**Hand-over after the visit: palletising robot**

The customer runs board and carton packing lines with its own fitters and pays for every repair. People now stack the goods by hand. It wants a palletising robot, delivered complete from the floor to the gripper. Planned volume is 1,200 a year.

**Work**
- Carry 150 kg at the tool face, gripper included. Reach 2.8 m from the turning axis to the wrist centre.
- Goods are flat-topped, 900 × 450 mm at the smallest, and stacked edge to edge.
- Pick and place with the gripper's face 0.4 to 1.8 m above the floor, 1.5 to 2.4 m from the turning axis.
- Goods may lean up to 20° in any direction and are set down at any heading.
- Turn half round either way, 180° in 3 s with a full load.
- Repeat a position within 1 mm.

**Place**
- Concrete floor, fixed within a 1.4 m circle. While it works, its rear must stay within 1.0 m of the turning axis, as stacks stand all round it.
- The site's truck lifts 2.5 t, so no single lift may be heavier.
- Paper dust, three shifts.
- Tool face to ISO 9409-1-125-6-M10, as their other grippers use it.
- A separate control cabinet supplies 400 V drive power and 24 V. Air is at 6 bar.

**Safety and upkeep**
- Goods must stay held if air or power fails.
- After an emergency stop, one person must be able to free any axis without the drives.
- It must know its position after a three-week shutdown.
- Their fitters must be able to change any motor, or the whole wrist, within a shift and find zero again without measuring equipment.

**Our side**

We build heavy machinery with a foundry and a gear shop. We have no pressure die casting, and skilled fitters are scarce, so as much as possible should be built and checked on the bench.

# The design

**Load cases and layout**

1. **Six axes.** Three place the goods. Three more give heading and lean in any direction. A four-axis palletiser is simpler but keeps goods level, so it fails the 20° lean. I allow 30 kg for the gripper, which leaves 120 kg of goods.

2. **Arm lengths.** The shoulder stands 240 mm forward of axis 1 and 780 above the base's underside. The lower arm is 1,050 and the forearm 1,520, set 225 above the elbow. With the lower arm at 80° and the forearm 15° down, reach is 240 + 1,034 + 1,468 + 58 = 2,800 mm.

3. **A 480 mm pedestal.** The gripper's face hangs 398 below the wrist. On the bare floor, the top layer at 2.4 m would lie √(2,160² + 1,418²) = 2,584 from the shoulder, but the arm spans 2,560. On the pedestal the distance is 2,355. Static overturning at full reach is about 14 kN m (load 4.1, wrist 3.6, upper arm 5, the rest 1). I take 30, about double, for an emergency stop. A 508 × 12.5 tube with six ribs carries it between 30 mm plates: the tube alone sees 30 kN m / 2,350 cm³ = 13 MPa, and S235 yields at 235.

**Keeping weight off the drives**

4. **The elbow is driven from the shoulder.** A motor and reducer at the elbow would put some 90 kg there. Instead, motor 3 turns a 400 mm crank on the axis 2 line, and a parallel rod works the elbow. The rod's lever shrinks as the parallelogram folds, so the controller limits the fold to 65°. There the peak torque gives 11,000 / (0.4 × cos 65°) = 65 kN. The rod bows about 76 mm round the hub, so it sees 65 kN × 76 mm / 27 cm³ + 25 ≈ 208 MPa. The ductile iron must yield at 320.

5. **Coil springs balance the lower arm.** Load, wrist and upper arm put 590 kg × 9.81 × 1.03 m = 6.0 kN m on axis 2, and the lower arm and cylinders bring that past 7. The drive is rated at 4.4.
   - Two cylinders with nested springs pull about 10.9 kN each at 80°, on a 0.26 m lever, and return 5.7 kN m.
   - A counterweight for this would need about 580 kg at 1 m and would take the robot past the 2.5 t lift, unless it were fitted on site.
   - Gas springs are compact, but the owner would have to recharge them.

6. **A counterweight balances the forearm.** Load and wrist alone put 280 kg × 9.81 × 1.52 m = 4.2 kN m on the elbow, and the arm's own weight takes it past 5. About 215 kg on the crank's tail leaves an estimated 3.2. It is cast steel, as it is too thick for iron.

**What each axis needs and gets**

7. Each rating lies under motor torque × ratio, less 15% in a cycloidal reducer and 2% in each gear pair:

| Axis | Needs, N m | Gives, N m |
|---|---|---|
| 1 | see below | 28 × 192 → 4,400 |
| 2 | about 2,000 | 28 × 190 → 4,400 |
| 3 | about 3,200 | 28 × 190 → 4,400 |
| 4, 5 | 750 (150 kg, 0.5 m out) | 19 × 53 → 900; 19 × 71.5 → 1,150 |
| 6 | 300 (150 kg, 0.2 m off centre) | 6.5 × 93 → 500 |

   Axis 1 turns roughly 4,100 kg m² at 2.4 m, gears included. Its 11,000 N m peak reaches 100°/s in 0.65 s, so a half turn takes about 2.5 s.

8. **Bearings and shafts.** Bought cycloidal reducers bring their own main bearings on axes 1, 2, 3 and 6. A sliding crossed roller bearing joins crank and lower arm, so each reducer alone locates its link along the axis. One 42CrMo4 shaft runs through the elbow from cylinder to cylinder. At the lower arm's limit it bends at about 11.6 kN × 140 mm / 21.2 cm³ = 77 MPa.

9. **Spur gears on axes 4 and 5** leave a way for the cables: through the middle of axis 4, and through the wrist's left prong. Layshafts come in five tooth thicknesses, and each gear case takes the one that leaves 0.02 to 0.04 mm in the last mesh. Axis 5 then has at most 2.2 arcmin of play, or 0.25 mm at the gripper's face.

**Stopping at the ends**

10. Two polyurethane blocks, 56 × 56 × 45, end axis 2. Peak torque at 150 mm gives 73 kN, or about 23 MPa; whether they bear that, and a full-speed crash, has to be worked out with their maker. Dampers end the fold and the crank's low end. A hanging pin on axis 1 swings aside far enough to allow the full ±180°. The controller alone ends the crank's upward travel and axes 4 to 6.

**Holding goods that stand edge to edge**

11. Side clamps need gaps that these stacks don't have. Single cups lose grip on a seam. Two bars, 780 × 120 and 262 apart, carry foam with 60 separate cells. At 50 kPa, where the vacuum switches let the robot lift, they hold 60 × 1,241 mm² × 0.05 = 3.7 kN against 1.2 kN of goods. Each cell is fed through a 1.5 mm hole, so an open one leaks little. A normally open suction valve and a non-return valve keep the vacuum if power or air fails, though without air only until leaks use it up. So a 10 litre air tank on the pedestal feeds the ejector. From 6 down to 4 bar it gives 20 litres of free air, which last 10 s at 2 litres a second.

**Cables and boards**

12. The harness rises through hollow axis 1. A loose half turn in the base spreads the twist over 1.3 m, which is 138° per metre on cable rated for 360. It crosses axis 2 through its middle, loops behind the elbow and runs through the arm tube.

13. One board reads six resolvers and counts turns on a 10.8 V, 2.6 Ah battery without mains. A second has brake release buttons for axes 1, 4, 5 and 6, on a 24 V supply that no stop cuts. Motors 2 and 3 are turned by a hand ratchet instead, which enters a square in the shaft's end through a plugged hole in the cap. It takes 80 N m, which would put 400 MPa on a 10 mm end like the smaller motors'. The main motors' ends are therefore 20 mm thick, with larger resolvers round them.

**Making**

- **Frame, arms, housings:** ductile iron, sand cast. Welded boxes would take more skilled hours. Machined faces carry 4 mm of stock, and the large milled castings have holes for the screws that hold them to the machine table.
- **Covers, domes, motor housings:** sand-cast A356, as there is no die casting.
- **Gears:** hobbed, hardened and ground, of 42CrMo4, or case-hardened 16MnCr5 in axis 5 and the first stage of axis 4. The large axis 4 wheel starts as a drop forging.
- **Pedestal:** S235 plate and tube, welded; the top plate is faced, bored and tapped beforehand, and the floor plate drilled and tapped.
- **Gripper:** 6063 extrusions, sawn and drilled.
- **Bought:** reducers, frameless motor parts, brakes, resolvers, bearings, bevel pair, seals, connectors, ejector, air tank.

**Assembly and service**

1. Build the motors, gear units, cylinders, wrist and gripper on the bench.
2. Screw the air tank to the pedestal. Join frame, axis 1 reducer and base, and bolt them to the pedestal with eight M20 screws.
3. Lower in the lower arm with its crank. Push the shoulder reducers in from outside, then fit motors and domes.
4. Fit counterweight, rod and motor 1, then the elbow and its shaft.
5. Fit the cylinders with two jacking screws holding each piston down.
6. Add arm tube, extender, wrist and gripper.

Motors 1 and 4 unscrew from outside, 2 and 3 under their domes, and 6 behind its lid. Motor 5 lies inside the extender and comes out with the wrist, which four M12 screws hold. A gauge that enters a 6 mm reamed hole in each of the two links finds each axis's zero.

**Check against the brief**

- **Reach 2.8 m:** met, 2,800 mm, at one height only.
- **150 kg:** rated torques exceed the estimated needs; to be tested.
- **Working zone:** met at all four corners. With level goods, axis 2 needs −15° to 63° (has −70° to 85°), axis 3 5° to 71° (−28° to 110°), and the fold reaches 44° (65°), at the near edge.
- **20° lean:** missed at some headings near the zone's far, high corner. Axis 5 needs roughly −5° to 110° and has ±120°, but past about 98° the gripper's vacuum filter can meet the forearm. Filter, ejector and height sensor must move down between the bars with their lines, which also ends the overhang below. The rails must be shortened, as their corners would still touch at 110°; clearance there must then be checked. At the near, low corner axes 4 and 6 can line up, so paths must avoid that.
- **Smallest goods:** met; the bars cover 780 × 382 mm. The vacuum filter overhangs these goods by up to 28 mm, so a neighbouring stack may stand at most 120 mm higher there.
- **Any heading:** met for level goods, axis 6 turns ±300°.
- **Half turn either way:** met, ±180°. **In 3 s:** about 2.5 s estimated, to be tested.
- **1 mm repeatability:** to be tested.
- **1.4 m circle:** met, 1.24 m. Each of the six anchors pulls up to about 18 kN, which must be checked against the customer's concrete.
- **Rear within 1.0 m:** met in the working zone, 0.88 m. With the lower arm laid right back the elbow passes it, so the controller must block that.
- **2.5 t lift:** met by estimate. The robot is 2,220 kg; pedestal with air tank (580) and gripper (30) lift separately.
- **ISO tool face:** met, six M10 on a 125 mm circle, an 80 mm recess and a 10 mm pin hole.
- **Dust:** sealed joints, to be tested.
- **Three shifts:** not shown; the lives of rod, springs, gears and bearings must be worked out for the customer's cycle before release.
- **Goods held on failure:** missed in a power cut that also stops the compressor; otherwise to be tested on porous cartons. If the air fails, a pressure switch ahead of the tank's non-return valve makes the robot set the goods down while the tank lasts. If a power cut stops the compressor too, they drop once the tank is empty, so the fence must stay shut until they are down. This miss is not yet solved: the compressor needs backup power, or the tank must outlast the longest cut. The customer has yet to be asked which.
- **Freeing an axis:** met by sum for axes 2 and 3. Lifting a full load on axis 3 takes 3,200 / 1.52 = 2,100 N at the wrist, too much to push, and a released arm could sink. The ratchet, supplied with the robot, turns the motor against the closed brake: 60 + 3,200 / (190 × 0.85) = 80 N m, or 200 N on a 400 mm handle. The drives must be locked off first, as a motor that starts would whirl the handle round, and the brake's hold must be checked afterwards, as it has slipped. Axes 1, 4, 5 and 6 have a button each; whether one person can then push them through their gears is to be tested. The gripper may tip when axis 4 or 5 is released, so it must be propped first.
- **Three weeks without mains:** allows 5 mA on average; to be tested.
- **Repairs within a shift:** to be tested.
- **1,200 a year:** open until foundry, machining and fitting hours are added up.

**Weak spots**

- At peak torque the axis 3 dampers see up to 11,000 / 0.48 / 1,414 = 16 MPa, which their data sheet must confirm. They don't hold a full-speed crash. The controller must brake first, and rod, crank and dampers need inspection after one. Axis 2 closes the fold as well, so a second, safety-rated channel must check the speed of both axes near the dampers, cut their drives and set their brakes in time. Its sensors and speed limits still have to be worked out.
- Heavy junctions in the castings rely on risers and chills, so the first castings must be sectioned.
- Square edges on cast flanges, ribs and small plates are brushed by hand.

**To do next**

The model that follows lacks three changes called for above, and all hold up its release: the gripper's new layout with shorter rails, the second speed channel, and an air supply that outlasts a power cut. Work out the braking distances of axes 2 and 3, which that channel needs, before any full-speed run.

design.py (build123d, millimetres) builds the pieces and their assembly, and ends with product, the parts list, where each made piece names the folder of its shop programs. Its other words: bodies: what moves as one, the first standing still; joins: how the copies of a body hold; joints: a tree, each at 0 in the pose drawn; loops: pins that close a linkage; couples: gears, screws, belts and cables; followers: pushed along until they touch; springs: their two ends; cables: drawn only; order: each copy with the way it comes from, and how far; show: about six seconds of the product at work; stands: false if it is held, hung or bolted down; mounted: what a wall, door or bench holds; pushed: stays until it is moved on; yearly: how many are made in a year; spec: the ratings, loads, sizes and flows of such a product; drives: what moves each axis; tools: tool points with their payload; tolerances: datums, sizes and fits that matter, by piece. Part 1 of 7:

FILE: design.py
"""Six-axis palletising robot with a parallel rod, 2.8 m reach, 150 kg, on its pedestal, with a suction gripper."""
import math
from dataclasses import dataclass
from functools import cache

from build123d import *


# Each link is drawn with x forward, y to its left and z up.
FRONT, BACK, LEFT, RIGHT, UP, DOWN = (1, 0, 0), (-1, 0, 0), (0, 1, 0), (0, -1, 0), (0, 0, 1), (0, 0, -1)
SIDES = ((1, LEFT), (-1, RIGHT))
MIDDLE = (0, 0)


def polar(radius, angle, centre=MIDDLE):
    return centre[0] + radius * math.cos(math.radians(angle)), centre[1] + radius * math.sin(math.radians(angle))


def circle_of(count, pcd, first=0, centre=MIDDLE):
    return [polar(pcd / 2, first + 360 * k / count, centre) for k in range(count)]


def corners_of(u, v, centre=MIDDLE):
    return [(centre[0] + a * u, centre[1] + b * v) for a, b in ((1, 1), (-1, 1), (-1, -1), (1, -1))]


def moved(pattern, centre):
    return [(u + centre[0], v + centre[1]) for u, v in pattern]


# ---------------------------------------------------------------- skeleton and pose
PEDESTAL_H = 480
SHOULDER_AT = (240, 780)  # axes 2 and 3, from axis 1 and the base face
LOWER_ARM = 1050
CRANK_ARM = 400
ELBOW_RISE = 225
FOREARM = 1520
HAND = 200
POSE = {1: -15, 2: -4, 3: 14, 4: 0, 5: 76, 6: 15}  # axis 3 counts from the horizontal
RANGE = {1: (-180, 180), 2: (-70, 85), 3: (-28, 110), 4: (-300, 300), 5: (-120, 120), 6: (-300, 300)}
# The controller also keeps axis 3 within FOLD of axis 2, and dampers on the lower arm end that travel; each joint lists its own range only
FOLD, OVERRUN, DAMPER_RUN = 65, 1, 0.5  # a buffer is met OVERRUN degrees past the controller's limit, a damper DAMPER_RUN
STOCK = 4  # left on castings where they are machined
FORGE_STOCK, EDGE_BREAK = 2.3, 0.5  # left on the forged gear blank; taken off cut edges that a hand meets
CLAMP_HOLE = 9  # castings are screwed to the machine's table through these
PITCH = {3: 0.5, 4: 0.7, 5: 0.8, 6: 1, 8: 1.25, 10: 1.5, 12: 1.75, 16: 2, 20: 2.5}
CLEARANCE = {3: 3.4, 4: 4.5, 5: 5.5, 6: 6.6, 8: 9, 10: 11, 12: 13.5, 16: 17.5, 20: 22}
HEAD = {3: (5.5, 2.5), 4: (7, 3), 5: (8.5, 4), 6: (10, 5), 8: (13, 6), 10: (16, 8), 12: (18, 10), 16: (24, 14), 20: (30, 17)}  # ISO 4762: head, key
PLAY, WIDE_PLAY, PRESS, BOND = 0.03, 0.1, 0.03, 0.06  # on the diameter: a pilot, a wide milled pilot (H8/h7), a press fit, a bonded seat
PIN_PRESS, HEAD_PLAY = 0.02, 0.02  # a ground pin's shank in its reamed hole (H7/p6), and a diamond pin's head (H7/g6)
SNUG, HEAVY, SHRINK = 0.012, 0.04, 0.06  # a bearing's journal (k5), a large roller bearing's (m6), a wheel that is shrunk on (u6)
SLIDE = 0.1  # on the bore: the seat of a large outer ring that floats (F7)
RING_FIT, CUP_FIT, WIDE_CUP_FIT = 0.02, 0.05, 0.08  # off the bore: a ball bearing's seat (N7), a roller bearing's (R7), and one over 100 across
SHIM = 1  # picked at assembly from 0.1 to 2, to set each pair of tapered or angular bearings and both bevel gears
SYNC = (6, 7)  # a reamed hole on each side of every axis: the calibration gauge enters both at that axis's zero

# ---------------------------------------------------------------- bearings, seals and keys
ELBOW_BEARING = (60, 110, 23.75)  # 30212
PIVOT_BEARING = (45, 85, 23)  # 22209
CRANK_BEARING = (200, 260, 25)
TUBE_FRONT_BEARING = (150, 210, 38)  # 32930
TUBE_REAR_BEARING = (120, 165, 29)  # 32924
LAY_BEARING = (25, 52, 16.25)  # 30205
CROSS_BEARING = (20, 47, 14)  # 6204
TILT_BEARING = (100, 140, 20)  # 71920
SWIVEL_BEARING = (30, 55, 17)  # 32006 X, which bears 55 kN along its axis
PINION_BEARING = (50, 90, 20)  # 6210
PINION_4_BEARING = (40, 80, 18)  # 6208
# A tapered bearing's cage stands out past the back of its cup: the diameter and the depth that its catalogue wants free there
CAGE_ROOM = {ELBOW_BEARING: (96, 4), TUBE_FRONT_BEARING: (196, 7), TUBE_REAR_BEARING: (155, 6), LAY_BEARING: (45, 3), SWIVEL_BEARING: (48, 3)}
FLOAT = 2  # room along its seat for a bearing that must take no thrust
BIG_SEAL = (100, 120, 8)
SMALL_SEAL = (60, 80, 8)
TUBE_SEAL = (180, 215, 13)
LAY_KEY = (8, 7, 18)
KEYSEAT = {5: (3, 2.3), 6: (3.5, 2.8), 8: (4, 3.3), 10: (5, 3.3)}  # DIN 6885: depth in the shaft and in the hub
KEYWAY_RELIEF = (4, 5)  # the groove that a blind keyway runs out into: depth, width
PLUG = (12, 1.5)  # DIN 908 oil plug
PLUG_BOSS, PLUG_SEAT, PLUG_PAD = 22, 24, 2  # its ring seals on a spot face, which lies PLUG_PAD above or below the casting's skin
NIPPLE = 6  # DIN 71412 grease nipple
# Motor sockets: thread in the cap, thread for the plug, and where the cable leaves the angle plug, sideways and above the cap
MAIN_SOCKET, POWER_SOCKET, SIGNAL_SOCKET = (25, 35, 42, 36), (16, 17, 24, 25), (12, 12, 24, 25)


@dataclass(frozen=True)
class Motor:
    """A servo motor: its flange bears on z = 0 and its shaft points to -z. Its inside is."""
    body: float
    spigot: float
    flange: float
    bolt: int
    pcd: float
    stator: tuple  # outside, bore, stack, end winding
    front: tuple  # bearing
    rear: tuple  # bearing
    seal: tuple
    end: tuple  # shaft end: diameter, length
    key: tuple
    brake: tuple  # outside, length, bore, screw circle, screw
    brake_key: tuple
    cap_screw: int
    pinion_screw: tuple  # size, length, grip: it draws the pinion onto the shaft's end, so that no force passes the bearings
    socket: tuple
    poles: tuple = (12, 8)  # the stator's slots, the rotor's magnets
    nest: float = 0  # how far the front end winding and the rotor's rim reach down round the front bearing's hub

    tip = property(lambda m: -MOTOR_SPIGOT - m.end[1])
    pinion_head = property(lambda m: m.tip - m.pinion_screw[2])
    wall = property(lambda m: 3 + m.front[2])
    stack_from = property(lambda m: m.wall + 1 + m.stator[3] - m.nest)
    stack_to = property(lambda m: m.stack_from + m.stator[2])
    length = property(lambda m: m.stack_to + m.stator[3] + 6)
    rear_to = property(lambda m: m.length + 6 - WAVE_ROOM)
    rear_from = property(lambda m: m.rear_to - m.rear[2])
    brake_from = property(lambda m: m.length + 9)
    disc_from = property(lambda m: m.brake_from + BRAKE_FLANGE)
    brake_to = property(lambda m: m.brake_from + m.brake[1])
    overall = property(lambda m: m.brake_to + 25)
    o_ring = property(lambda m: (m.spigot - 2.4, 1.5))
    resolver = property(lambda m: MAIN_RESOLVER if m is MAIN else RESOLVER)
    resolver_bolts = property(lambda m: circle_of(2, m.resolver[4]))
    rotor_bore = property(lambda m: m.front[0] + 5)
    bolts = property(lambda m: circle_of(4, m.pcd, 45))
    cap_bolts = property(lambda m: circle_of(4, (m.body + m.stator[0]) / 2, 45))
    brake_bolts = property(lambda m: circle_of(3, m.brake[3]))
    lead_way = property(lambda m: (0, max(m.brake[0] / 2 - 6, m.stator[1] / 2 + 5)))
    earth = property(lambda m: (13, m.brake[0] / 2 - 7.5))
    sockets = property(lambda m: [(0, (m.brake[0] - m.socket[1] - 7) / 2), (0, 12 - m.brake[0] / 2)])


# The main motor has a short coil on each tooth. Its air gap, 133 across and 70 long, gives 28 N m at 14.5 kPa, which the shut housing bears for long.
MAIN = Motor(190, 130, 234, 10, 212, (170, 134, 70, 7), (35, 72, 17), (30, 62, 16), (35, 52, 7), (32, 44), (10, 8, 32), (148, 58, 25, 132, 8), (8, 7, 18), 5, (8, 100, 85), MAIN_SOCKET, (24, 20), 8)
ARM = Motor(136, 95, 164, 6, 150, (115, 68, 110, 13), (25, 52, 15), (20, 47, 14), (25, 40, 7), (24, 34), (8, 7, 25), (102, 53, 19, 88, 6), (6, 6, 18), 5, (6, 60, 44), POWER_SOCKET)
SMALL = Motor(108, 70, 130, 5, 119, (90, 54, 60, 10), (20, 42, 12), (17, 35, 10), (20, 35, 7), (19, 26), (6, 6, 18), (78, 41, 15, 66, 4), (5, 5, 14), 4, (5, 60, 49), POWER_SOCKET)
MOTOR_FLANGE, MOTOR_SPIGOT, O_RING_Z, CAP_FLANGE, CAP_END = 12, 5, -2.5, 7, 6
BEARING_HUB, ROTOR_HUB, ROTOR_RIM, ROTOR_WEB = 9, 8, 10, 10  # the walls of a nested motor
RESOLVER, MAIN_RESOLVER = (37, 22, 12, 10, 47), (52, 34, 12, 20, 62)  # outside, air gap, length, bore, screw circle
RATCHET, RATCHET_PLUG = (9.7, 12), (16, 1.5)  # the square in a main motor's shaft for a 3/8 inch hand ratchet: width, depth; the plug that shuts its way through the cap
BRAKE_FLANGE, BRAKE_DISC = 5, 8  # the brake's own steel counter face, and the lined disc that floats on its key
WAVE_ROOM, WAVE_STRIP = 3, (3, 0.6)  # the rear bearing slides in the end shield, and a wave spring behind it preloads both bearings
MOTOR_EARTH, MOTOR_LUG = 4, (7, 8)  # the earth screw in the end shield; where its lug's barrel stands, and how high
BRAKE_PILOT, RESOLVER_PILOT = 2.5, 3  # the brake is centred in the end shield, and the resolver in the brake


@dataclass(frozen=True)
class Cycloid:
    """A two-stage cycloidal reducer: its carrier's output face is z = 0. Its inside is."""
    carrier: float
    length: float
    spigot: float
    case: tuple  # from, to
    flange: tuple  # diameter, from, to
    case_bolts: tuple  # count, circle, screw
    post_bolts: tuple  # circle, screw, angles from the middle of a post
    shafts: tuple  # circle and diameter of the three eccentric shafts
    sun: float
    sleeve: float
    ratio: float
    pins: tuple = (0, 0, 0, 0)  # dowels in the carrier's posts: count, circle, diameter, length

    dowels = property(lambda c: circle_of(c.pins[0], c.pins[1], 180))
    rim = property(lambda c: circle_of(c.case_bolts[0], c.case_bolts[1], 180 / c.case_bolts[0]))
    posts = property(lambda c: [polar(c.post_bolts[0] / 2, post + a) for post in (60, 180, 300) for a in c.post_bolts[2]])
    plate = property(lambda c: round(0.27 * c.length))


HOLLOW = Cycloid(320, 132, 420, (20, 128), (490, 20, 68), (18, 455, 12), (264, 16, (-21, -7, 7, 21)), (222, 30), 132, 132, 37.34)
SHOULDER = Cycloid(290, 135, 328, (25, 133), (370, 100, 125), (16, 346, 12), (230, 12, (-18, -6, 6, 18)), (150, 38), 26, 46, 190, (3, 176, 12, 30))
COMPACT = Cycloid(132, 70, 160, (8, 68), (190, 18, 34), (12, 175, 8), (100, 8, (-18, 0, 18)), (66, 16), 14, 30, 93, (1, 68, 6, 16))


@dataclass(frozen=True)
class Stage:
    """A pair of spur gears."""
    module: float
    pinion: int
    wheel: int
    shift: float

    distance = property(lambda s: s.module * (s.pinion + s.wheel) / 2)
    ratio = property(lambda s: s.wheel / s.pinion)
    small = property(lambda s: (s.module, s.pinion, s.shift))
    large = property(lambda s: (s.module, s.wheel, -s.shift))


GEAR_1 = Stage(3, 26, 134, 0)
GEAR_4A, GEAR_4B = Stage(1.5, 14, 100, 0.4), Stage(2.5, 14, 104, 0.4)
GEAR_5A, GEAR_5B = Stage(2, 16, 88, 0.3), Stage(3, 15, 65, 0.4)
BEVEL, BEVEL_FACE = Stage(2, 15, 45, 0), 14
BACKLASH, FINE_BACKLASH, BEVEL_BACKLASH = 0.08, 0.03, 0.04  # off each tooth: ahead of reducer 1, in the wrist's spur gears, in its lapped bevel pair
# The layshafts are cut in five grades of tooth thickness, 0.02 apart, and drawn in one
# Each gear case is gauged with its cover dowelled on, and takes the grade that leaves 0.02 to 0.04 in the last mesh: at most 1.4 arcmin on axis 4 and 2.2 on axis 5.

# ---------------------------------------------------------------- pedestal and base
TOP_PLATE, FLOOR_PLATE, PLATE_T = 900, 1240, 30
COLUMN, RIB_T, RIB_ANGLES = (508, 12.5), 20, range(30, 360, 60)
ANCHORS = circle_of(6, 1120)
# The air tank stands behind the column, between two ribs: its place, diameter and height, its square foot and screws, and the end of its outlet
TANK_AT, TANK, TANK_FOOT, TANK_BOLTS, TANK_PORT = (-385, 0), (220, 370), (230, 6), corners_of(95, 95), (-118, 60, 285)
BASE_R, BASE_H, NECK_R, NECK_TOP, FOOT_H, FOOT_SEAT = 355, 180, 168, 280, 114, 104
BASE_CIRCLE, BASE_PAIR = 400, 7.5
BASE_BOLTS = [polar(BASE_CIRCLE, foot + a) for foot in range(45, 360, 90) for a in (-BASE_PAIR, BASE_PAIR)]
GUIDE_SLEEVES, GUIDE_SLEEVE = [BASE_BOLTS[0], BASE_BOLTS[4]], (45, 24)
STOP_ANGLE, STOP_RADIUS, STOP_PIVOT, STOP_D = 125, 335, 400, 55  # the pin on the frame; the lug on the base lies opposite
STOP_AXLE = (16, 120, 8, 18)  # diameter, length, thread for a puller and its depth; hardened, so that the pin bends first
STOP_HOLES = [polar(338, a) for a in range(-135, 136, 15) if a not in (-60, -45)]
# With axis 3 on its dampers the counterweight sweeps over the connection box, and over the side-entry hoods of the cabinet's cables, which reach 110 from the plate
BOX_BACK, BOX_MID, BOX_TOP = -390, 106, 190
BOX_BOLTS = corners_of(150, 68, (0, BOX_MID)) + [(0, BOX_MID + 68), (0, BOX_MID - 68)]
INLETS = {name: (y, 30) for name, y in (("power", -62), ("signal", 50), ("air", 114))}  # to the left of and below the plate's middle
INLET_CUT, EARTH_STUDS = {"power": (110, 36), "signal": (66, 36)}, [(-120, -40), (120, -40)]
INLET_BOLTS = {name: corners_of(width / 2 + 5, 16) for name, (width, _) in INLET_CUT.items()}
BULKHEAD, BULKHEAD_WAY = (-238, -220), (0, 96)  # the harness is clamped to a wall under the deck
DRAIN_ANGLE, DRAIN_R, DRAIN_AT = 120, 172, (0, 262)  # at the lowest point of axis 1's oil
MARK_X, MARK_AT = BASE_R + 8, (0, 80)  # the calibration pad
REDUCER_1_Z, NECK_SEAT = 272, 229
CABLE_TUBE, CABLE_TUBE_FOOT, CABLE_TUBE_BOLTS = (100, 88, 244), 254, circle_of(4, 126, 45)
TUBE_CLAMP, ARM_CLAMP, CLAMP_T = (64, 84, 124), (38, 50, 68), 16  # split clamps round the harness: bore, width, between the screws
CENTRE_GEAR_Z, CENTRE_GEAR_T, CENTRE_GEAR_BOLTS = REDUCER_1_Z + HOLLOW.length + 14, 29.7, circle_of(8, 152, 22.5)

# ---------------------------------------------------------------- frame
FRAME_Z, DECK_Z, BLOCK_TOP = REDUCER_1_Z + HOLLOW.flange[2], 492, 610
MOTOR_1_ANGLE = 115
MOTOR_1_AT = polar(GEAR_1.distance, MOTOR_1_ANGLE)
HUB_FACE, HUB_RECESS, HUB_SKIRT, HUB_R = 95, 108, 144, 198  # lower arm and crank, from the middle plane
CHEEK_R, CHEEK_IN, CHEEK_OUT = 205, 150, HUB_FACE + SHOULDER.flange[2] - 1
FLANGE_Y, FLANGE_T = HUB_FACE + SHOULDER.flange[2], 35
FLANGE_ROOM, FLANGE_RECESS = 12, FLANGE_T - 5  # the flange is bored 2 deeper than the reducer's carrier stands in it
DOME_BOLTS, DOME_SEAT = circle_of(8, 346, 22.5), 22
FLANGE_PLUGS = circle_of(4, 280)
LEAD_WINDOW, LEAD_WINDOW_AT = (62, 46), (77, 241)  # in the top of each block: a motor's power plug passes it
SPRING_PIVOT, SPRING_Y = 262, 255  # the cylinders' lower pins above axis 2; their plane
BOX_Y, BOX_AT, BOX_SIZE = 300, (200, 509), (180, 125, 92)  # the measurement box on the left side
BOX_SCREWS, BOX_GRIP = corners_of(76, 48.5), 70
BOARD_AT, BOARD_SIZE, BOARD_HOLES = (-10, 0), (116, 84), corners_of(53, 37)
BATTERY_AT, BATTERY_BOLTS = (66, 0), [(0, 31), (0, -31)]
WING_Y, WING_AT, WING_SIZE = 440, (-190, 549), (120, 116)
WING_SCREWS = corners_of(51, 49)
BRAKE_BOARD_SIZE, BRAKE_BOARD_HOLES, BRAKE_PLUGS = (82, 78), corners_of(36, 34), [(-20, 28), (20, 28)]
BUTTONS = [(u, v) for v in (18, -2) for u in (-22, 22)]  # for axes 1, 4, 5 and 6
BUTTON_THREAD = (12, 0.75)
DAMPERS, DAMPER = [(-240, 52), (-240, -52)], (30, 10, 8)  # under the crank: diameter, height, thread
ARM_DAMPER = (40, 20, 10)
# A hollow post stands in the slot of the lower arm's hub. It leads the harness to axis 2, and the slot's ends meet its two buffers
HARNESS_Y, STOP_POST, STOP_POST_TOP, BUFFER_Z = 20, (86, 56), 660, 630
# Solid polyurethane, which also takes an overrun at full speed
BUFFER, BUFFER_PLATE, BUFFER_BOLTS = (56, 45), 5, circle_of(2, 32)  # across, high
POST_WAY, POST_WAY_Z = 43, 521
PINION_BEARING_Z, OIL_WALL = 498, 12  # a wall parts the oil room from the stop pin's slot
BOSS_TOP, FRAME_EARTH_AT = DECK_Z + 8, polar(TUBE_CLAMP[2] / 2, 225)  # round the cable tube
SADDLE_FRONT, SKIRT_HALF, LEVEL_AT = 366, 282, (-10, 440)

# ---------------------------------------------------------------- lower arm, crank, counterweight, rod
# Rows of the column: height, back, front, half width, corner radius.
COLUMN_ROWS = [(40, -122, 190, 112, 34), (170, -90, 164, 112, 34), (300, -78, 142, 112, 32), (540, -84, 121, 112, 30), (800, -84, 100, 108, 28), (850, -80, 94, 107, 28)]
FORK_ROWS = [(770, -78, 95, 100, 30), (850, -88, 101, 124, 30), (920, -84, 93, 138, 28), (985, -72, 76, 139, 24), (1040, -56, 56, 137, 20)]
HARNESS_FACE, HARNESS_AT = -92, (-100, 868)  # where the harness leaves the back of the lower arm, clear of the elbow's lugs
HUB_SLOT = (-15, 54)
LUG_MID, CRANK_STRIKES, ELBOW_DAMPER_FACE, ELBOW_DAMPER_Z = 52, -448, -90, 709  # the dampers on the lower arm's back, for the crank's and the elbow's lugs
FORK_FLOOR, EAR_IN, EAR_OUT, EAR_R = 912, 96, 142, 76
ARM_WALL, HUB_GAP, HUB_SIDE = 14, -50, -46  # the hub's machined pad, and its cast face, which stays 10 from the crank's
ELBOW_SEAT, ELBOW_SEAL = 115, 101  # the back of each tapered bearing's outer ring, and of its seal
AXLE_SEATS, AXLE_COLLAR, AXLE_BOSS = (62, 63), (68, 6), 25  # the elbow shaft is pressed into the tongue's right and left boss, up to its collar
TONGUE, LUG_IN, LUG_OUT = 88, 28, 75  # half widths: the elbow's tongue, the lugs that hold the rod
WEIGHT_SEAT, WEIGHT_BOLTS, WEIGHT_HALF = 62, corners_of(42, LUG_MID, (-570, 0)), 144  # it passes between the spring cylinders
WEIGHT_DOWELS = [(-570, LUG_MID), (-570, -LUG_MID)]
EYE_R, EYE_W, EYE_SEAL = 55, 44, (55, 85, 8)
PIN_SHOULDER, PIN_THREAD, PIN_BOSS = 55, (45, 1.5), (78, 59)  # the boss that a spring pin is pressed into: across, long

# ---------------------------------------------------------------- spring cylinders, from the upper pivot down
CYLINDER_D, CYLINDER_WALL, CYLINDER_TOP, CYLINDER_BOTTOM = 200, 5, -66, -716
PULL_ROD, GUIDE_TUBE, GUIDE_END = (76, 6), (48, 4), -640
ROD_STOCK, WIPER = (80, 8), (76, 84, 4.5)  # the tube that the pull rod is turned and ground from
PISTON_Z, FOOT_Z = -106, -698  # the springs' seats
# The outer spring is right-handed and guided by the tube, the inner one left-handed and guided by the pull rod; both are greased.
OUTER_SPRING, INNER_SPRING = (18, 182, 12, 725), (11, 104, 21, 710)  # wire, outside, coils, free length
JACK_HOLES = circle_of(2, 140)  # two screws in place of their plugs hold the piston down, to fit or remove a cylinder
EYE_COLLAR, EYE_STUD = 60, (30, 1.5, 42)

# ---------------------------------------------------------------- upper arm, from the elbow
TUBE_AXIS = (0, ELBOW_RISE)
HOUSING_FRONT, CASE_FRONT, CASE_FLOOR, CASE_BACK, CASE_COVER = 130, -226, -245, -335, 27
BARREL_R, CASE_R, CASE_WALL = 130, 152, 16
WHEEL_4_PILOT = 76
FRONT_SEAT, REAR_SEAT = 77, CASE_FLOOR + SHIM + TUBE_REAR_BEARING[2]  # the backs of the tube bearings' outer rings
LAY_4_AT = (-GEAR_4B.distance, ELBOW_RISE)
MOTOR_4_AT, MOTOR_4_X = (-GEAR_4B.distance - GEAR_4A.distance, ELBOW_RISE), -185
LAY_4_SEATS = (-232, -352.25)
PINION_4_JOURNAL = ARM.tip - 10  # on the motor's axis, behind the neck that the gear cutter runs out into
CASE_BOLTS = [polar(CASE_R - 8, a, TUBE_AXIS) for a in (-90, -54, -18, 18, 54, 90)] + [(y, ELBOW_RISE + s * z) for s in (1, -1) for y, z in ((-90, 121.5), (-180, 91.5), (-272, 57))]
CASE_DOWELS = [polar(CASE_R - 8, 0, TUBE_AXIS), (-300, ELBOW_RISE)]
PAD_Y, PAD_Z = 125, 150
PAD_HOLES = circle_of(2, 180, 0, (-75, PAD_Z))
PLUGS_4_X = CASE_BACK - CASE_COVER - PLUG_PAD
CASE_PLUGS = [(-60, ELBOW_RISE + 98), (-60, ELBOW_RISE - 98), (-205, ELBOW_RISE + 35), (95, ELBOW_RISE)]
WHEEL_4_BOLTS, WHEEL_4_DOWELS = circle_of(8, 100, 22.5), circle_of(2, 100)
SLEEVE_FLANGE = 14  # carries the harness's clamp
TUBE_FROM, TUBE_TO, EXTENDER = 155, 835, 345
TUBE_FLATS, TUBE_CHAMFER, TUBE_WALL, TUBE_FLANGE = 186, 55, 11, 22
COLLAR_D, COLLAR_BOLTS, COLLAR_DOWEL = 244, circle_of(8, 220), polar(110, -67.5)
CORNER_BOLTS, CORNER_DOWELS = corners_of(78, 78), [(80, 54), (-80, -54)]

# ---------------------------------------------------------------- wrist, from its centre
WRIST_BACK = TUBE_TO + EXTENDER - FOREARM
PRONG_R, PRONG_IN, PRONG_BOSS, CABLE_FACE, GEAR_FACE = 115, 101, 92, 146, -165
PRONG_END = {LEFT: -238, RIGHT: -260}  # the left prong holds the cables, the longer right one the gears
PRONG_OUTLINE = {way: [(0, 0, PRONG_R), (x, 70, 30), (x, -70, 30)] for way, x in PRONG_END.items()}
PRONG_BOLTS = {way: [polar(PRONG_R - 6.5, a) for a in (-72, -24, 24, 72)] + [(x, s * z) for s in (1, -1) for x, z in ((-60, 104.5), (-160, 98), (end - 14, 86))] for way, end in PRONG_END.items()}
PRONG_DOWELS = [(-279, 45), (-279, -45)]
GRIPPER_WAY = (-200, 133)  # under the left prong
COVER_T, CABLE_COVER_HOLES, COVER_PANEL = 12, [(-182, -6), (12, -8)], [(-60, 38, 12), (-226, 38, 12), (-226, -38, 12), (-60, -38, 12)]
LAY_5_AT, CROSS_AT = (-GEAR_5B.distance, 0), (-GEAR_5B.distance - GEAR_5A.distance, 0)
LAY_5_SEATS, CROSS_SEATS = (-106, -202.25), (56, -196)
ANVIL_WAY = 40  # an anvil backs the layshaft's inner cone through this bore, which a cap then shuts
PLUGS_5_Y, PRONG_PLUGS = GEAR_FACE - COVER_T - PLUG_PAD, [(45, 55), (45, -55), (-246, 52), (-246, -52)]
CAVITY_FLOOR, WRIST_SOCKETS, WRIST_SOCKET = PRONG_IN + 20, [(-112, 26), (-112, -12)], (24, 22, 11)  # the flat connectors of motor 6
WRIST_SOCKET_BOLTS = [(-7, -16), (7, -16)]
OIL_6_AT, OIL_6_R = (104, 0), 97  # axis 6 is filled and drained through two opposite plugs
TRUNNION_FACE, TRUNNION_BOLTS, TRUNNION_PILOT = 90, circle_of(8, 76, 22.5), 52
WHEEL_5_DOWELS = circle_of(2, 76)
CAN_R, CAN_END, FLARE_R, MOTOR_6_X, MOTOR_6_WALL, REDUCER_6_X = 76, -118, 98, 90, 16, 178
CAN_BORE, LID_BOLTS = 133, circle_of(4, 142, 45)
TOOL_BOLTS, TOOL_DOWEL = circle_of(6, 125, 30), (62.5, 0)  # ISO 9409-1-125-6-M10

# ---------------------------------------------------------------- gripper, from the tool flange
GRIP_PLATE, RAIL, RAIL_LENGTH, BAR_Y = (260, 322, 15), 60, 560, 131
PLATE_BOLTS = corners_of(105, BAR_Y)
CROSS_RAIL_X, POST_X, POST_H = 245, 180, 45
BAR, BAR_CAP, FOAM = (780, 120, 60), 5, 18
BAR_TOP = -GRIP_PLATE[2] - RAIL - POST_H
BAR_PORTS = corners_of(52, 22, (0, -BAR[2] / 2))
SUCTION_HOLES = [(x, y) for x in range(-350, 351, 50) for y in (-32, 32)]
SUCTION_CELL = 36
BAR_INLET, BAR_SWITCH = -300, -350


# ================================================================ how the pieces are drawn
FEATURES = []  # the machined features of the piece drawn last, in the order of drawing


def spot(way, level, at):
    """The point on a face that looks along way; at holds its other two coordinates."""
    point = list(at)
    point.insert([abs(w) for w in way].index(1), level)
    return Vector(*point)


def on(way, level=0, at=MIDDLE, spin=0):
    """The place of a round piece on that face, with its z along way."""
    return Location(Plane(spot(way, level, at), x_dir=LEFT if way[0] else FRONT, z_dir=way)) * Rot(0, 0, spin)


def broken(points, edge=0):
    """An outline as (u, v, radius of the arc that ends there). A point's third number rounds it or, if negative, chamfers it; edge chamfers the other outer corners."""
    sense = math.copysign(1, sum(a[0] * b[1] - a[1] * b[0] for a, b in zip(points, [*points[1:], points[0]])))
    out = []
    for before, here, after in zip([points[-1], *points], points, [*points[1:], points[0]]):
        p, back, ahead = Vector(*here[:2]), Vector(*before[:2]) - Vector(*here[:2]), Vector(*after[:2]) - Vector(*here[:2])
        turn, angle = math.copysign(1, ahead.cross(back).Z), back.get_angle(ahead)
        size = here[2] if len(here) > 2 else -min(edge, 0.4 * back.length, 0.4 * ahead.length) * (turn == sense and angle < 91 and here[0] != 0 and min(back.length, ahead.length) > 0.7)
        reach = size / math.tan(math.radians(angle / 2)) if size > 0 else -size
        a, b = p + back.normalized() * reach, p + ahead.normalized() * reach
        out += [(a.X, a.Y, 0), (b.X, b.Y, turn * max(size, 0))] if size else [(p.X, p.Y, 0)]
    return out


def bounded(path):
    """The face inside a closed path of lines and arcs."""
    edges = []
    for (u0, v0, _), (u1, v1, radius) in zip([path[-1], *path], path):
        a, b = Vector(u0, v0), Vector(u1, v1)
        if radius:
            rise = radius - math.copysign(math.sqrt(max(radius ** 2 - (b - a).length ** 2 / 4, 0)), radius)
            edges.append(Edge.make_three_point_arc(a, (a + b) / 2 + (b - a).normalized().cross(Vector(UP)) * rise, b))
        elif (b - a).length > 1e-6:
            edges.append(Edge.make_line(a, b))
    return Face(Wire(edges))


def outline(points):
    return bounded(broken(points))


def oblong(width, height, radius, at=MIDDLE):
    return outline([(*p, radius) for p in corners_of(width / 2, height / 2, at)])


def disc(d, at=MIDDLE):
    return Face(Wire.make_circle(d / 2, Plane((*at, 0))))


def belt(circles, grow=0):
    """The face inside a belt laid anticlockwise round circles (u, v, radius)."""
    ways = [math.degrees(math.atan2(b[1] - a[1], b[0] - a[0]) - math.acos((a[2] - b[2]) / math.dist(a[:2], b[:2]))) for a, b in zip(circles, [*circles[1:], circles[0]])]
    path = []
    for (u, v, r), first, last in zip(circles, [ways[-1], *ways], ways):
        sweep = (last - first) % 360
        path += [(*polar(r + grow, first + sweep * k / 2, (u, v)), (r + grow) * (k > 0)) for k in range(3)]
    return bounded(path)


def across(axis, level):
    return {"X": Plane.YZ.offset(level), "Y": Plane.XZ.offset(-level), "Z": Plane.XY.offset(level)}[axis]


def slab(axis, low, high, face, edge=0, spin=0):
    """A face drawn out along an axis from low to high, with its two rims rounded, turned by spin about z."""
    low, high = sorted((low, high))
    with BuildPart() as part:
        extrude(across(axis, low) * face, high - low, dir=getattr(Axis, axis).direction)
        if edge:
            rims = part.faces().sort_by(getattr(Axis, axis))
            fillet(rims[0].edges() + rims[-1].edges(), edge)
    return part.part.rotate(Axis.Z, spin)


def lofted(axis, rows, ruled=False):
    """A body through faces, each at its level along an axis."""
    with BuildPart() as part:
        loft([across(axis, level) * face for level, face in rows], ruled=ruled)
    return part.part


def barrel(profile, place=Location(), edge=0):
    """A body turned from a profile of (radius, z)."""
    with BuildPart() as part:
        revolve(Plane.XZ * bounded(broken(profile, edge)), Axis.Z)
    return part.part.moved(place)


def ring(outer, inner, low, high, place=Location(), edge=0):
    return barrel([(inner / 2, low), (outer / 2, low), (outer / 2, high), (inner / 2, high)], place, edge)


def cut(*bodies):
    add(list(bodies), mode=Mode.SUBTRACT)


def blend(part, radius):
    """Rounds the edges in which the body added last meets the rest."""
    fillet(part.edges(Select.NEW), radius)


def blank(body):
    """The casting, forging or cut length that the features after it are machined in."""
    FEATURES[:] = [dict(kind="blank", body=body)]
    add(body)


def machined(kind, bodies, **sizes):
    FEATURES.append(dict(kind=kind, bodies=bodies, **sizes))


def machine():
    """Takes the features listed since the blank out of it, all at once."""
    cut(*[body for feature in FEATURES for body in feature.get("bodies", [])])


def turned(profile, edge=0.5):
    """A piece for the lathe, about z, with a lead-in on every outer corner."""
    FEATURES[:] = [dict(kind="turned", path=broken(profile, edge))]
    add(barrel(profile, edge=edge))


def threaded(size, low, high, inside=False):
    """A turned thread (diameter, pitch); it is drawn plain."""
    FEATURES.append(dict(kind="thread", d=size[0], pitch=size[1], low=low, high=high, inside=inside))


def seat(name, way, level, at, d, depth, lead=1, fit=True, over=0, inner=0):
    """A round seat from the face at level down, with a lead-in; over clears what stands above that face."""
    top = [(d / 2, -lead), (d / 2 + lead, 0), *[(d / 2 + lead, over)] * (over > 0)] if lead else [(d / 2, over)]
    body = barrel([(inner / 2, -depth), (d / 2, -depth), *top, (inner / 2, over)], on(way, level, at))
    machined("seat", [body], name=name, way=way, level=level, at=at, d=d, depth=depth, lead=lead, fit=fit, over=over, inner=inner)


def faced(name, way, level, at, d, inner=0, over=STOCK):
    """A round face, machined down to level; inner leaves a spigot standing."""
    seat(name, way, level, at, d, 0, lead=0, fit=False, over=over + 1, inner=inner)


def pocket(name, way, level, at, width, height, depth, radius=10, spin=0):
    """A milled oblong from level down; where its sides lie in the air it is a flat face."""
    body = slab("XYZ"[[abs(w) for w in way].index(1)], level, level - sum(way) * depth, oblong(width, height, radius, at), 0, spin)
    machined("pocket", [body], name=name, way=way, level=level, at=at, width=width, height=height, depth=depth, radius=radius, spin=spin)


def holes(name, way, level, pattern, d, depth, tap=None, thread=0, ream=False, flat=False, spin=0, point=0.18, slant=Location(), sink=0):
    """Drilled holes, depth deep to the shoulder of the drill's point; sink breaks their mouths; spin turns them about z, and slant any other way."""
    flat = flat or d > 25
    point = 0 if flat else point * (d - 0.2 * ream)
    mouth = [(d / 2, -thread), (tap[0] / 2, -thread), (tap[0] / 2, 0)] if tap else [(d / 2, -sink), (d / 2 + sink, 0)] if sink else [(d / 2, 0)]
    body = barrel([(0, -depth - point), (d / 2, -depth), *mouth, (0, 0)])
    places = [slant * Rot(0, 0, spin) * on(way, level, at) for at in pattern]
    machined("holes", [body.moved(p) for p in places], name=name, way=way, level=level, pattern=pattern, places=places, d=d, depth=depth, tap=tap, thread=thread, ream=ream, flat=flat, sink=sink)


def tapped(name, way, level, pattern, size, thread, **turn):
    """Threads of a coarse size, or of (diameter, pitch), drilled three pitches deeper."""
    d, pitch = size if isinstance(size, tuple) else (size, PITCH[size])
    holes(name, way, level, pattern, round(d - pitch, 1), thread + 3 * pitch, (d, pitch), thread, **turn)


def dowelled(way, level, pattern, d, depth):
    holes("dowel holes", way, level, pattern, d, depth, ream=True)


def sync_hole(way, level, at):
    holes("calibration hole", way, level, [at], *SYNC, ream=True)


def oil_port(name, way, level, at, depth, spin=0):
    """A plug's thread, drilled on to the oil."""
    holes(name, way, level, [at], PLUG[0] - PLUG[1], depth, PLUG, 12, spin=spin, point=0.3)


def plug_seats(way, level, pattern):
    """Spot faces at level, for the sealing rings of oil plugs."""
    holes("seats of the plugs", way, level + sum(way) * (PLUG_PAD + 1), pattern, PLUG_SEAT, PLUG_PAD + 1, flat=True)


def plug_bosses(way, level, pattern):
    """Cast bosses whose spot faces will lie at level."""
    return [ring(PLUG_BOSS, 0, -PLUG_PAD - 4, PLUG_PAD, on(way, level, at)) for at in pattern]


def cup_seat(name, way, level, at, sizes, depth):
    """The seat of a tapered bearing's cup, with room for the cage behind its shoulder."""
    seat(name, way, level, at, sizes[1] - (WIDE_CUP_FIT if sizes[1] > 100 else CUP_FIT), depth)
    seat("room for the cage", way, level - sum(way) * depth, at, *CAGE_ROOM[sizes], lead=0, fit=False)


def ground(d, low, high):
    """A turned and ground diameter, about z."""
    machined("ground", [ring(d + 10, d, low, high)], d=d, low=low, high=high)


def broken_rim(way, level, d):
    """The edge of a round plate's face, ground off at 45 degrees."""
    profile = [(d / 2, level - sum(way) * EDGE_BREAK), (d / 2 - EDGE_BREAK, level)]
    machined("rim", [barrel([*profile, (d / 2, level)])], profile=profile)


def clamp_holes(way, level, pattern, depth):
    holes("clamping holes", way, level, pattern, CLAMP_HOLE, depth)


def key_shape(key, radius, middle):
    """A parallel key in its seat on the +x side of a shaft."""
    width, height, length = key
    floor = radius - KEYSEAT[width][0]
    return slab("X", floor, floor + height, oblong(width, length, width / 2, (0, middle)))


def keyseat(key, d, middle):
    machined("keyseat", [key_shape(key, d / 2, middle)], key=key, d=d, middle=middle)


def keyway(key, d, low, high):
    top = d / 2 + KEYSEAT[key[0]][1]
    machined("keyway", [slab("Z", low, high, oblong(top, key[0], 0, (top / 2, 0)))], width=key[0], top=top, low=low, high=high)


def keyway_relief(d, floor):
    """A groove at the floor of a blind bore, where the keyway's chip breaks off."""
    depth, width = KEYWAY_RELIEF
    machined("relief", [ring(d + 2 * depth, 0, floor, floor + width)], bore=d, d=d + 2 * depth, low=floor, high=floor + width)


def notch(at, width):
    """A slot that runs outward from a screw."""
    return belt([(*at, width / 2), (*polar(40, math.degrees(math.atan2(at[1], at[0])), at), width / 2)])


def hexagon(flats):
    return outline(circle_of(6, flats / math.cos(math.radians(30))))


def tip_radius(gear):
    return gear[0] * (gear[1] / 2 + 1 + gear[2])


def root_radius(gear):
    return gear[0] * (gear[1] / 2 - 1.25 + gear[2])


def half_tooth(gear, radius, backlash):
    """Half a tooth's thickness at that radius, in degrees; the pressure angle is 20."""
    module, count, shift = gear
    pressure, pitch = math.radians(20), module * count / 2
    local = math.acos(min(pitch * math.cos(pressure) / radius, 1))
    return math.degrees((module * (math.pi / 2 + 2 * shift * math.tan(pressure)) - backlash) / (2 * pitch) + math.tan(pressure) - pressure - math.tan(local) + local)


def teeth(gear, low, high, backlash=FINE_BACKLASH):
    """Hobbed involute teeth; one of them points along +x."""
    root, top, step = root_radius(gear), tip_radius(gear) + 0.3, 360 / gear[1]
    radii = [root + (top - root) * k / 6 for k in range(7)]
    flanks = [[polar(r, step * k + side * half_tooth(gear, r, backlash)) for r in radii[::-side]] for k in range(gear[1]) for side in (-1, 1)]
    curve = (lambda f: Edge.make_three_point_arc(f[0], f[3], f[6])) if gear[1] > 60 else (lambda f: Edge.make_spline([Vector(p) for p in f]))
    edges = [e for flank, following in zip(flanks, [*flanks[1:], flanks[0]]) for e in (curve(flank), Edge.make_line(flank[-1], following[0]))]
    gaps = Solid.extrude(Face(Wire.make_circle(top + 1), [Wire(edges)]).moved(Pos(0, 0, low)), (0, 0, high - low))
    machined("teeth", [gaps], gear=gear, low=low, high=high, backlash=backlash)


def meshing(wheel_spin, stage, line):
    """The angle at which a pinion meshes with a wheel turned by wheel_spin; line points from the wheel to the pinion."""
    return (line + 180 + (line - wheel_spin) * stage.ratio + 180 / stage.pinion) % (360 / stage.pinion)


# ================================================================ pedestal
@cache
def make_floor_plate():
    with BuildPart() as plate:
        blank(ring(FLOOR_PLATE, 300, 0, PLATE_T))
        holes("anchor holes", UP, PLATE_T, ANCHORS, 24, PLATE_T, sink=EDGE_BREAK)
        tapped("air tank screws", UP, PLATE_T, moved(TANK_BOLTS, TANK_AT), 10, 20)
        broken_rim(UP, PLATE_T, FLOOR_PLATE)
        machine()
    return plate.part


@cache
def make_pedestal_column():
    with BuildPart() as column:
        add(ring(COLUMN[0], COLUMN[0] - 2 * COLUMN[1], PLATE_T, PEDESTAL_H - PLATE_T))
    return column.part


RIB_OUTLINE = [(COLUMN[0] / 2, PLATE_T, -20), (575, PLATE_T), (575, PLATE_T + 25), (420, PEDESTAL_H - PLATE_T - 25, 30), (330, PEDESTAL_H - PLATE_T), (COLUMN[0] / 2, PEDESTAL_H - PLATE_T, -20)]


@cache
def make_pedestal_rib():
    with BuildPart() as rib:
        extrude(outline(RIB_OUTLINE), RIB_T, dir=UP)
    return rib.part


TOP_PLATE_CLAMPS = circle_of(6, 440)


@cache
def make_top_plate():
    with BuildPart() as plate:
        blank(ring(TOP_PLATE, 200, -PLATE_T, 2))
        clamp_holes(UP, 2, TOP_PLATE_CLAMPS, PLATE_T + 2)
        faced("seat of the base", UP, 0, MIDDLE, TOP_PLATE + 10, inner=630, over=2)
        for at in GUIDE_SLEEVES:
            seat("guide sleeve", UP, 0, at, GUIDE_SLEEVE[0], 8)
        tapped("base screws", UP, 0, BASE_BOLTS, 20, PLATE_T + 5)
        broken_rim(UP, 0, TOP_PLATE)
        broken_rim(DOWN, -PLATE_T, TOP_PLATE)
        machine()
    return plate.part


@cache
def make_guide_sleeve():
    r = (GUIDE_SLEEVE[0] - PLAY) / 2
    with BuildPart() as sleeve:
        turned([(11, 0), (r, 0), (r, GUIDE_SLEEVE[1]), (11, GUIDE_SLEEVE[1])], 1)
    return sleeve.part


# ================================================================ base and axis 1
@cache
def base_casting():
    top = NECK_TOP + STOCK
    with BuildPart() as room:  # in each foot
        add(slab("Z", -20, 86, outline([(270, -170), (342, -98, 40), (412, -76, 20), (421, 0, 200), (412, 76, 20), (342, 98, 40), (270, 170)]), 6))
        cut(*[ring(58, 0, -20, 86, on(UP, 0, polar(BASE_CIRCLE, a))) for a in (-BASE_PAIR, BASE_PAIR)])
    with BuildPart() as base:
        add(barrel([(330, 12, 4), (BASE_R + 2, 12, 5), (BASE_R - 1, BASE_H, 7), (320, BASE_H), (NECK_R + 1, BASE_H + 8, 12), (NECK_R, top), (156, top), (156, REDUCER_1_Z + STOCK, 3),
                    (71, REDUCER_1_Z + STOCK), (71, CABLE_TUBE_FOOT + STOCK, 3), (46, CABLE_TUBE_FOOT + STOCK), (46, NECK_SEAT - 2, 12), (149, NECK_SEAT - 2, 4), (150, 166, 16), (332, 158, 16)]))
        foot = outline([(336, -60, 30), (286, -196, 6), (350, -108, 90), (428, -90, 36), (437, 0, 300), (428, 90, 36), (350, 108, 90), (286, 196, 6), (336, 60, 30)])
        for angle in range(45, 360, 90):
            add(slab("Z", -STOCK, FOOT_H, foot, 4, angle))
            add(slab("Y", -9, 9, outline([(158, 175), (158, 140, 20), (322, 92), (340, 92), (340, 175)]), 0, angle))  # ribs under the deck
        add(slab("Z", 13, BOX_TOP, oblong(110, 360, 22, (BOX_BACK + 55, 0)), 8))  # connection box
        cut(slab("X", BOX_BACK - 1, BOX_BACK + 30, oblong(270, 112, 16, (0, BOX_MID - 4))), slab("X", BOX_BACK + 26, BOX_BACK + 120, oblong(320, 124, 16, (0, BOX_MID - 10))))
        add(slab("X", *BULKHEAD, oblong(156, 130, 20, (0, BULKHEAD_WAY[1] + 13)), 4))
        cut(slab("X", BULKHEAD[0] - 1, BULKHEAD[1] + 1, disc(76, BULKHEAD_WAY)))
        add(slab("X", 340, MARK_X, oblong(76, 72, 10, MARK_AT), 4))  # calibration pad
        add(slab("X", 160, DRAIN_R + STOCK, disc(26, DRAIN_AT), 0, DRAIN_ANGLE))
        add(slab("Z", BASE_H - 12, 270, oblong(84, 90, 14, (310, 0)), 8, STOP_ANGLE - 180))  # stop lug
        blend(base, 4)
        cut(slab("Z", 140, 246, oblong(44, 50, 12, (308, 0)), 6, STOP_ANGLE - 180), *[room.part.rotate(Axis.Z, angle) for angle in range(45, 360, 90)], *[ring(19, 0, -20, 130, on(UP, 0, at)) for at in BASE_BOLTS])
    return base.part


BASE_CLAMPS = circle_of(6, 540, 20)

@cache
def make_base():
    with BuildPart() as base:
        blank(base_casting())
        clamp_holes(UP, 190, BASE_CLAMPS, 45)
        faced("feet", DOWN, 0, MIDDLE, 890)
        for at in GUIDE_SLEEVES:
            seat("guide sleeve", DOWN, 0, at, GUIDE_SLEEVE[0], 17)
        faced("neck", UP, NECK_TOP, MIDDLE, 2 * NECK_R + 10)
        seat("reducer pilot", UP, NECK_TOP, MIDDLE, HOLLOW.carrier + WIDE_PLAY, NECK_TOP - REDUCER_1_Z)
        seat("cable tube pilot", UP, REDUCER_1_Z, MIDDLE, 150, REDUCER_1_Z - CABLE_TUBE_FOOT)
        holes("spot faces under the neck", DOWN, NECK_SEAT - 4, HOLLOW.posts, 25, 4, flat=True)
        holes("reducer screws", UP, REDUCER_1_Z, HOLLOW.posts, CLEARANCE[16], REDUCER_1_Z - NECK_SEAT)
        tapped("cable tube screws", UP, CABLE_TUBE_FOOT, CABLE_TUBE_BOLTS, 6, 13)
        tapped("clamp screws", BACK, BULKHEAD[0], circle_of(2, TUBE_CLAMP[2], 0, BULKHEAD_WAY), 6, 20)
        pocket("seat of the drain plug", UP, NECK_TOP, (DRAIN_R + 15, 0), 30, 56, NECK_TOP - DRAIN_AT[1] + 15, 10, DRAIN_ANGLE)
        oil_port("oil drain", FRONT, DRAIN_R, DRAIN_AT, DRAIN_R - 73, DRAIN_ANGLE)
        sync_hole(FRONT, MARK_X, MARK_AT)
        tapped("holes for extra stops", UP, BASE_H, STOP_HOLES, 12, 14)
        holes("spot faces", UP, FOOT_H + 1, BASE_BOLTS, 44, FOOT_H + 1 - FOOT_SEAT, flat=True)
        holes("base screws", UP, FOOT_SEAT, BASE_BOLTS, 24, FOOT_SEAT)
        tapped("connector plate screws", BACK, BOX_BACK, BOX_BOLTS, 6, 12)
        machine()
    return base.part


@cache
def make_connector_plate():
    with BuildPart() as plate:
        with BuildSketch():
            RectangleRounded(324, 160, 10)
            with Locations(*moved(BOX_BOLTS, (0, -BOX_MID))):
                Circle(CLEARANCE[6] / 2, mode=Mode.SUBTRACT)
            for name, window in INLET_CUT.items():
                with Locations(INLETS[name]):
                    RectangleRounded(*window, 3, mode=Mode.SUBTRACT)
        FEATURES.clear()
        extrude(amount=4)
        tapped("connector screws", UP, 4, [p for name in INLET_CUT for p in moved(INLET_BOLTS[name], INLETS[name])], 4, 6)
        tapped("air inlet", UP, 4, [INLETS["air"]], PLUG, 8)
        tapped("earth studs", UP, 4, EARTH_STUDS, 6, 6)
        machine()
    return plate.part


@cache
def cable_tube_casting():
    return barrel([(CABLE_TUBE[1] / 2, -3), (78, -3), (78, 13), (CABLE_TUBE[0] / 2 + 4, 13, 3), (CABLE_TUBE[0] / 2 + 3, CABLE_TUBE[2] + 3), (CABLE_TUBE[1] / 2, CABLE_TUBE[2] + 3)])


@cache
def make_cable_tube():
    outer, inner, length = CABLE_TUBE[0] / 2, CABLE_TUBE[1] / 2, CABLE_TUBE[2]
    with BuildPart() as tube:
        turned([(inner, 0, 3), (75 - WIDE_PLAY / 2, 0), (75 - WIDE_PLAY / 2, 10), (outer, 10), (outer, length, -2), (inner, length, 3)])
        holes("screw holes", UP, 10, CABLE_TUBE_BOLTS, CLEARANCE[6], 10)
        machine()
    return tube.part


CENTRE_GEAR_CLAMPS = circle_of(6, 290)


@cache
def make_centre_gear():
    with BuildPart() as gear:
        blank(ring(2 * tip_radius(GEAR_1.large) + 10, 120, 0, CENTRE_GEAR_T))
        holes("clamping holes", UP, CENTRE_GEAR_T, CENTRE_GEAR_CLAMPS, CLAMP_HOLE, CENTRE_GEAR_T)
        seat("pilot", UP, CENTRE_GEAR_T, MIDDLE, 130, CENTRE_GEAR_T + 0.5)
        seat("rim", UP, CENTRE_GEAR_T, MIDDLE, 2 * tip_radius(GEAR_1.large) + 44, CENTRE_GEAR_T + 0.5, lead=0, inner=2 * tip_radius(GEAR_1.large))
        holes("screw holes", UP, CENTRE_GEAR_T, CENTRE_GEAR_BOLTS, CLEARANCE[8], CENTRE_GEAR_T)
        teeth(GEAR_1.large, 0, CENTRE_GEAR_T, BACKLASH)
        machine()
    return gear.part


def motor_pinion(motor, gear, tip, width, neck, sleeve, backlash):
    """A pinion with a keyed sleeve that bottoms on a motor's shaft, in the motor's coordinates; its teeth end at z = tip, and neck is its profile from them to the sleeve."""
    d, mouth, head, screw = motor.end[0], -MOTOR_SPIGOT - 2, motor.pinion_head, motor.pinion_screw[0]
    end = [(0, head), (9, head), (9, tip)] if head > tip else [(0, tip)]
    with BuildPart() as pinion:
        turned([*end, (tip_radius(gear), tip), (tip_radius(gear), tip + width), (neck[0][0], tip + width), *neck, (sleeve / 2, neck[-1][1]), (sleeve / 2, mouth), (d / 2, mouth), (d / 2, motor.tip), (0, motor.tip)])
        holes("screw hole", UP, motor.tip, [MIDDLE], CLEARANCE[screw], motor.pinion_screw[2])
        keyway_relief(d, motor.tip)
        keyway(motor.key, d, motor.tip + 2.5, mouth)
        teeth(gear, tip, tip + width, backlash)
        machine()
    return pinion.part


@cache
def make_pinion_1():
    low, journal = PINION_BEARING_Z - BLOCK_TOP, (PINION_BEARING[0] + SNUG) / 2
    neck = [(29, low), (journal, low), (journal, low + PINION_BEARING[2] + 2)]  # it has a bearing of its own in the frame
    return motor_pinion(MAIN, GEAR_1.small, CENTRE_GEAR_Z - 2 - BLOCK_TOP, 34, neck, 48, BACKLASH)


# ================================================================ frame
def skirt_plan(front, corner, wall=0):
    half = [(front - wall, corner - wall / 2, 25), (140, SKIRT_HALF - wall, 90), (wall / 2 - 150, SKIRT_HALF - wall, 100 - wall), (wall - 290, 120 - wall / 4, 80)]
    return outline(half + [(u, -v, radius) for u, v, radius in half[::-1]])


FRAME_CLAMPS_Z = [(320, 60), (320, -60), (-266, 0), (-200, -175), (-90, -258)]
FRAME_CLAMPS_Y = [(175, 992), (305, 992), (48, 660), (96, 619), *[(WING_AT[0] - 52, WING_AT[1] + z) for z in (-26, 0, 26)]]
FRAME_FEET = [(-50, 378), (100, 378), (100, 555), (310, 555)]
FRAME_PLUGS, WING_WAY, WING_SEAL_Y, DECK_UNDER = [(-110, -130)], (-224, 535), 218, 466
SADDLE_FEED, SADDLE_FEED_AT = 48, (316, -142)  # a rib inside the skirt feeds the saddle's heavy right corner as it freezes


@cache
def frame_rooms():
    """The oil room in the skirt, the rooms in the two blocks and the one in the wing."""
    with BuildPart() as skirt:
        add(slab("Z", FRAME_Z + 38, DECK_UNDER, skirt_plan(338, 171, 22), 8))
        cut(slab("Z", 0, DECK_Z, oblong(200, 160, 20, (364, 0)), 0, STOP_ANGLE), *[ring(26, 0, 0, DECK_Z, on(UP, 0, at)) for at in FRAME_CLAMPS_Z + DAMPERS], ring(SADDLE_FEED, 0, 0, DECK_Z, on(UP, 0, SADDLE_FEED_AT)))
        add(barrel([(0, FRAME_Z - 10), (206.5, FRAME_Z - 10), (207, 400), (53, 400), (53, DECK_Z + 10), (0, DECK_Z + 10)]))
        low, high, bore = PINION_BEARING_Z - 1, PINION_BEARING_Z + PINION_BEARING[2] + 2, PINION_BEARING[1] / 2 - STOCK  # the web of the pinion's bearing
        add(barrel([(0, 408), (50, 408, 6), (52, 456, 6), (84, 460, 10), (84, low - 2, 10), (bore, low), (bore, high), (85, high + 2, 10), (86, 578, 10), (58, 582, 4), (58, BLOCK_TOP + 10), (0, BLOCK_TOP + 10)], on(UP, 0, MOTOR_1_AT)))
        cut(slab("Z", 0, PINION_BEARING_Z, oblong(STOP_D + 1 + 2 * OIL_WALL, 150, 0, (STOP_RADIUS, -40)), 0, STOP_ANGLE))
    with BuildPart() as blocks:
        for side, front in ((1, 340), (-1, 279)):
            add(slab("X", 42, front, outline([(side * y, z, 10) for y, z in ((112, 484), (250 + 18 * side, 484), (268, 526), (264, 590), (174, 590), (158, 538))]), 6))
        add(lofted("X", [(x, outline([(-y, z, 6) for y, z in ((inner, 482), (outer, 482), (264, 530), (262, 584), (top, 584), (top - 12, 536))])) for x, inner, outer, top in ((270, 116, 230, 178), (338, 168, 206, 242))]))
        for side, way in SIDES:
            cut(barrel([(0, 140), (CHEEK_R - 3, 140), (CHEEK_R - 3, 196), (CHEEK_R + 16, 200), (CHEEK_R + 16, 320), (0, 320)], on(way, 0, SHOULDER_AT)))
    with BuildPart() as wing:
        add(slab("Y", 236, WING_Y + 20, oblong(88, 84, 8, WING_AT), 6))
        cut(ring(208, 0, 440, 640, on(UP, 0, MOTOR_1_AT)))
    return skirt.part, blocks.part, wing.part
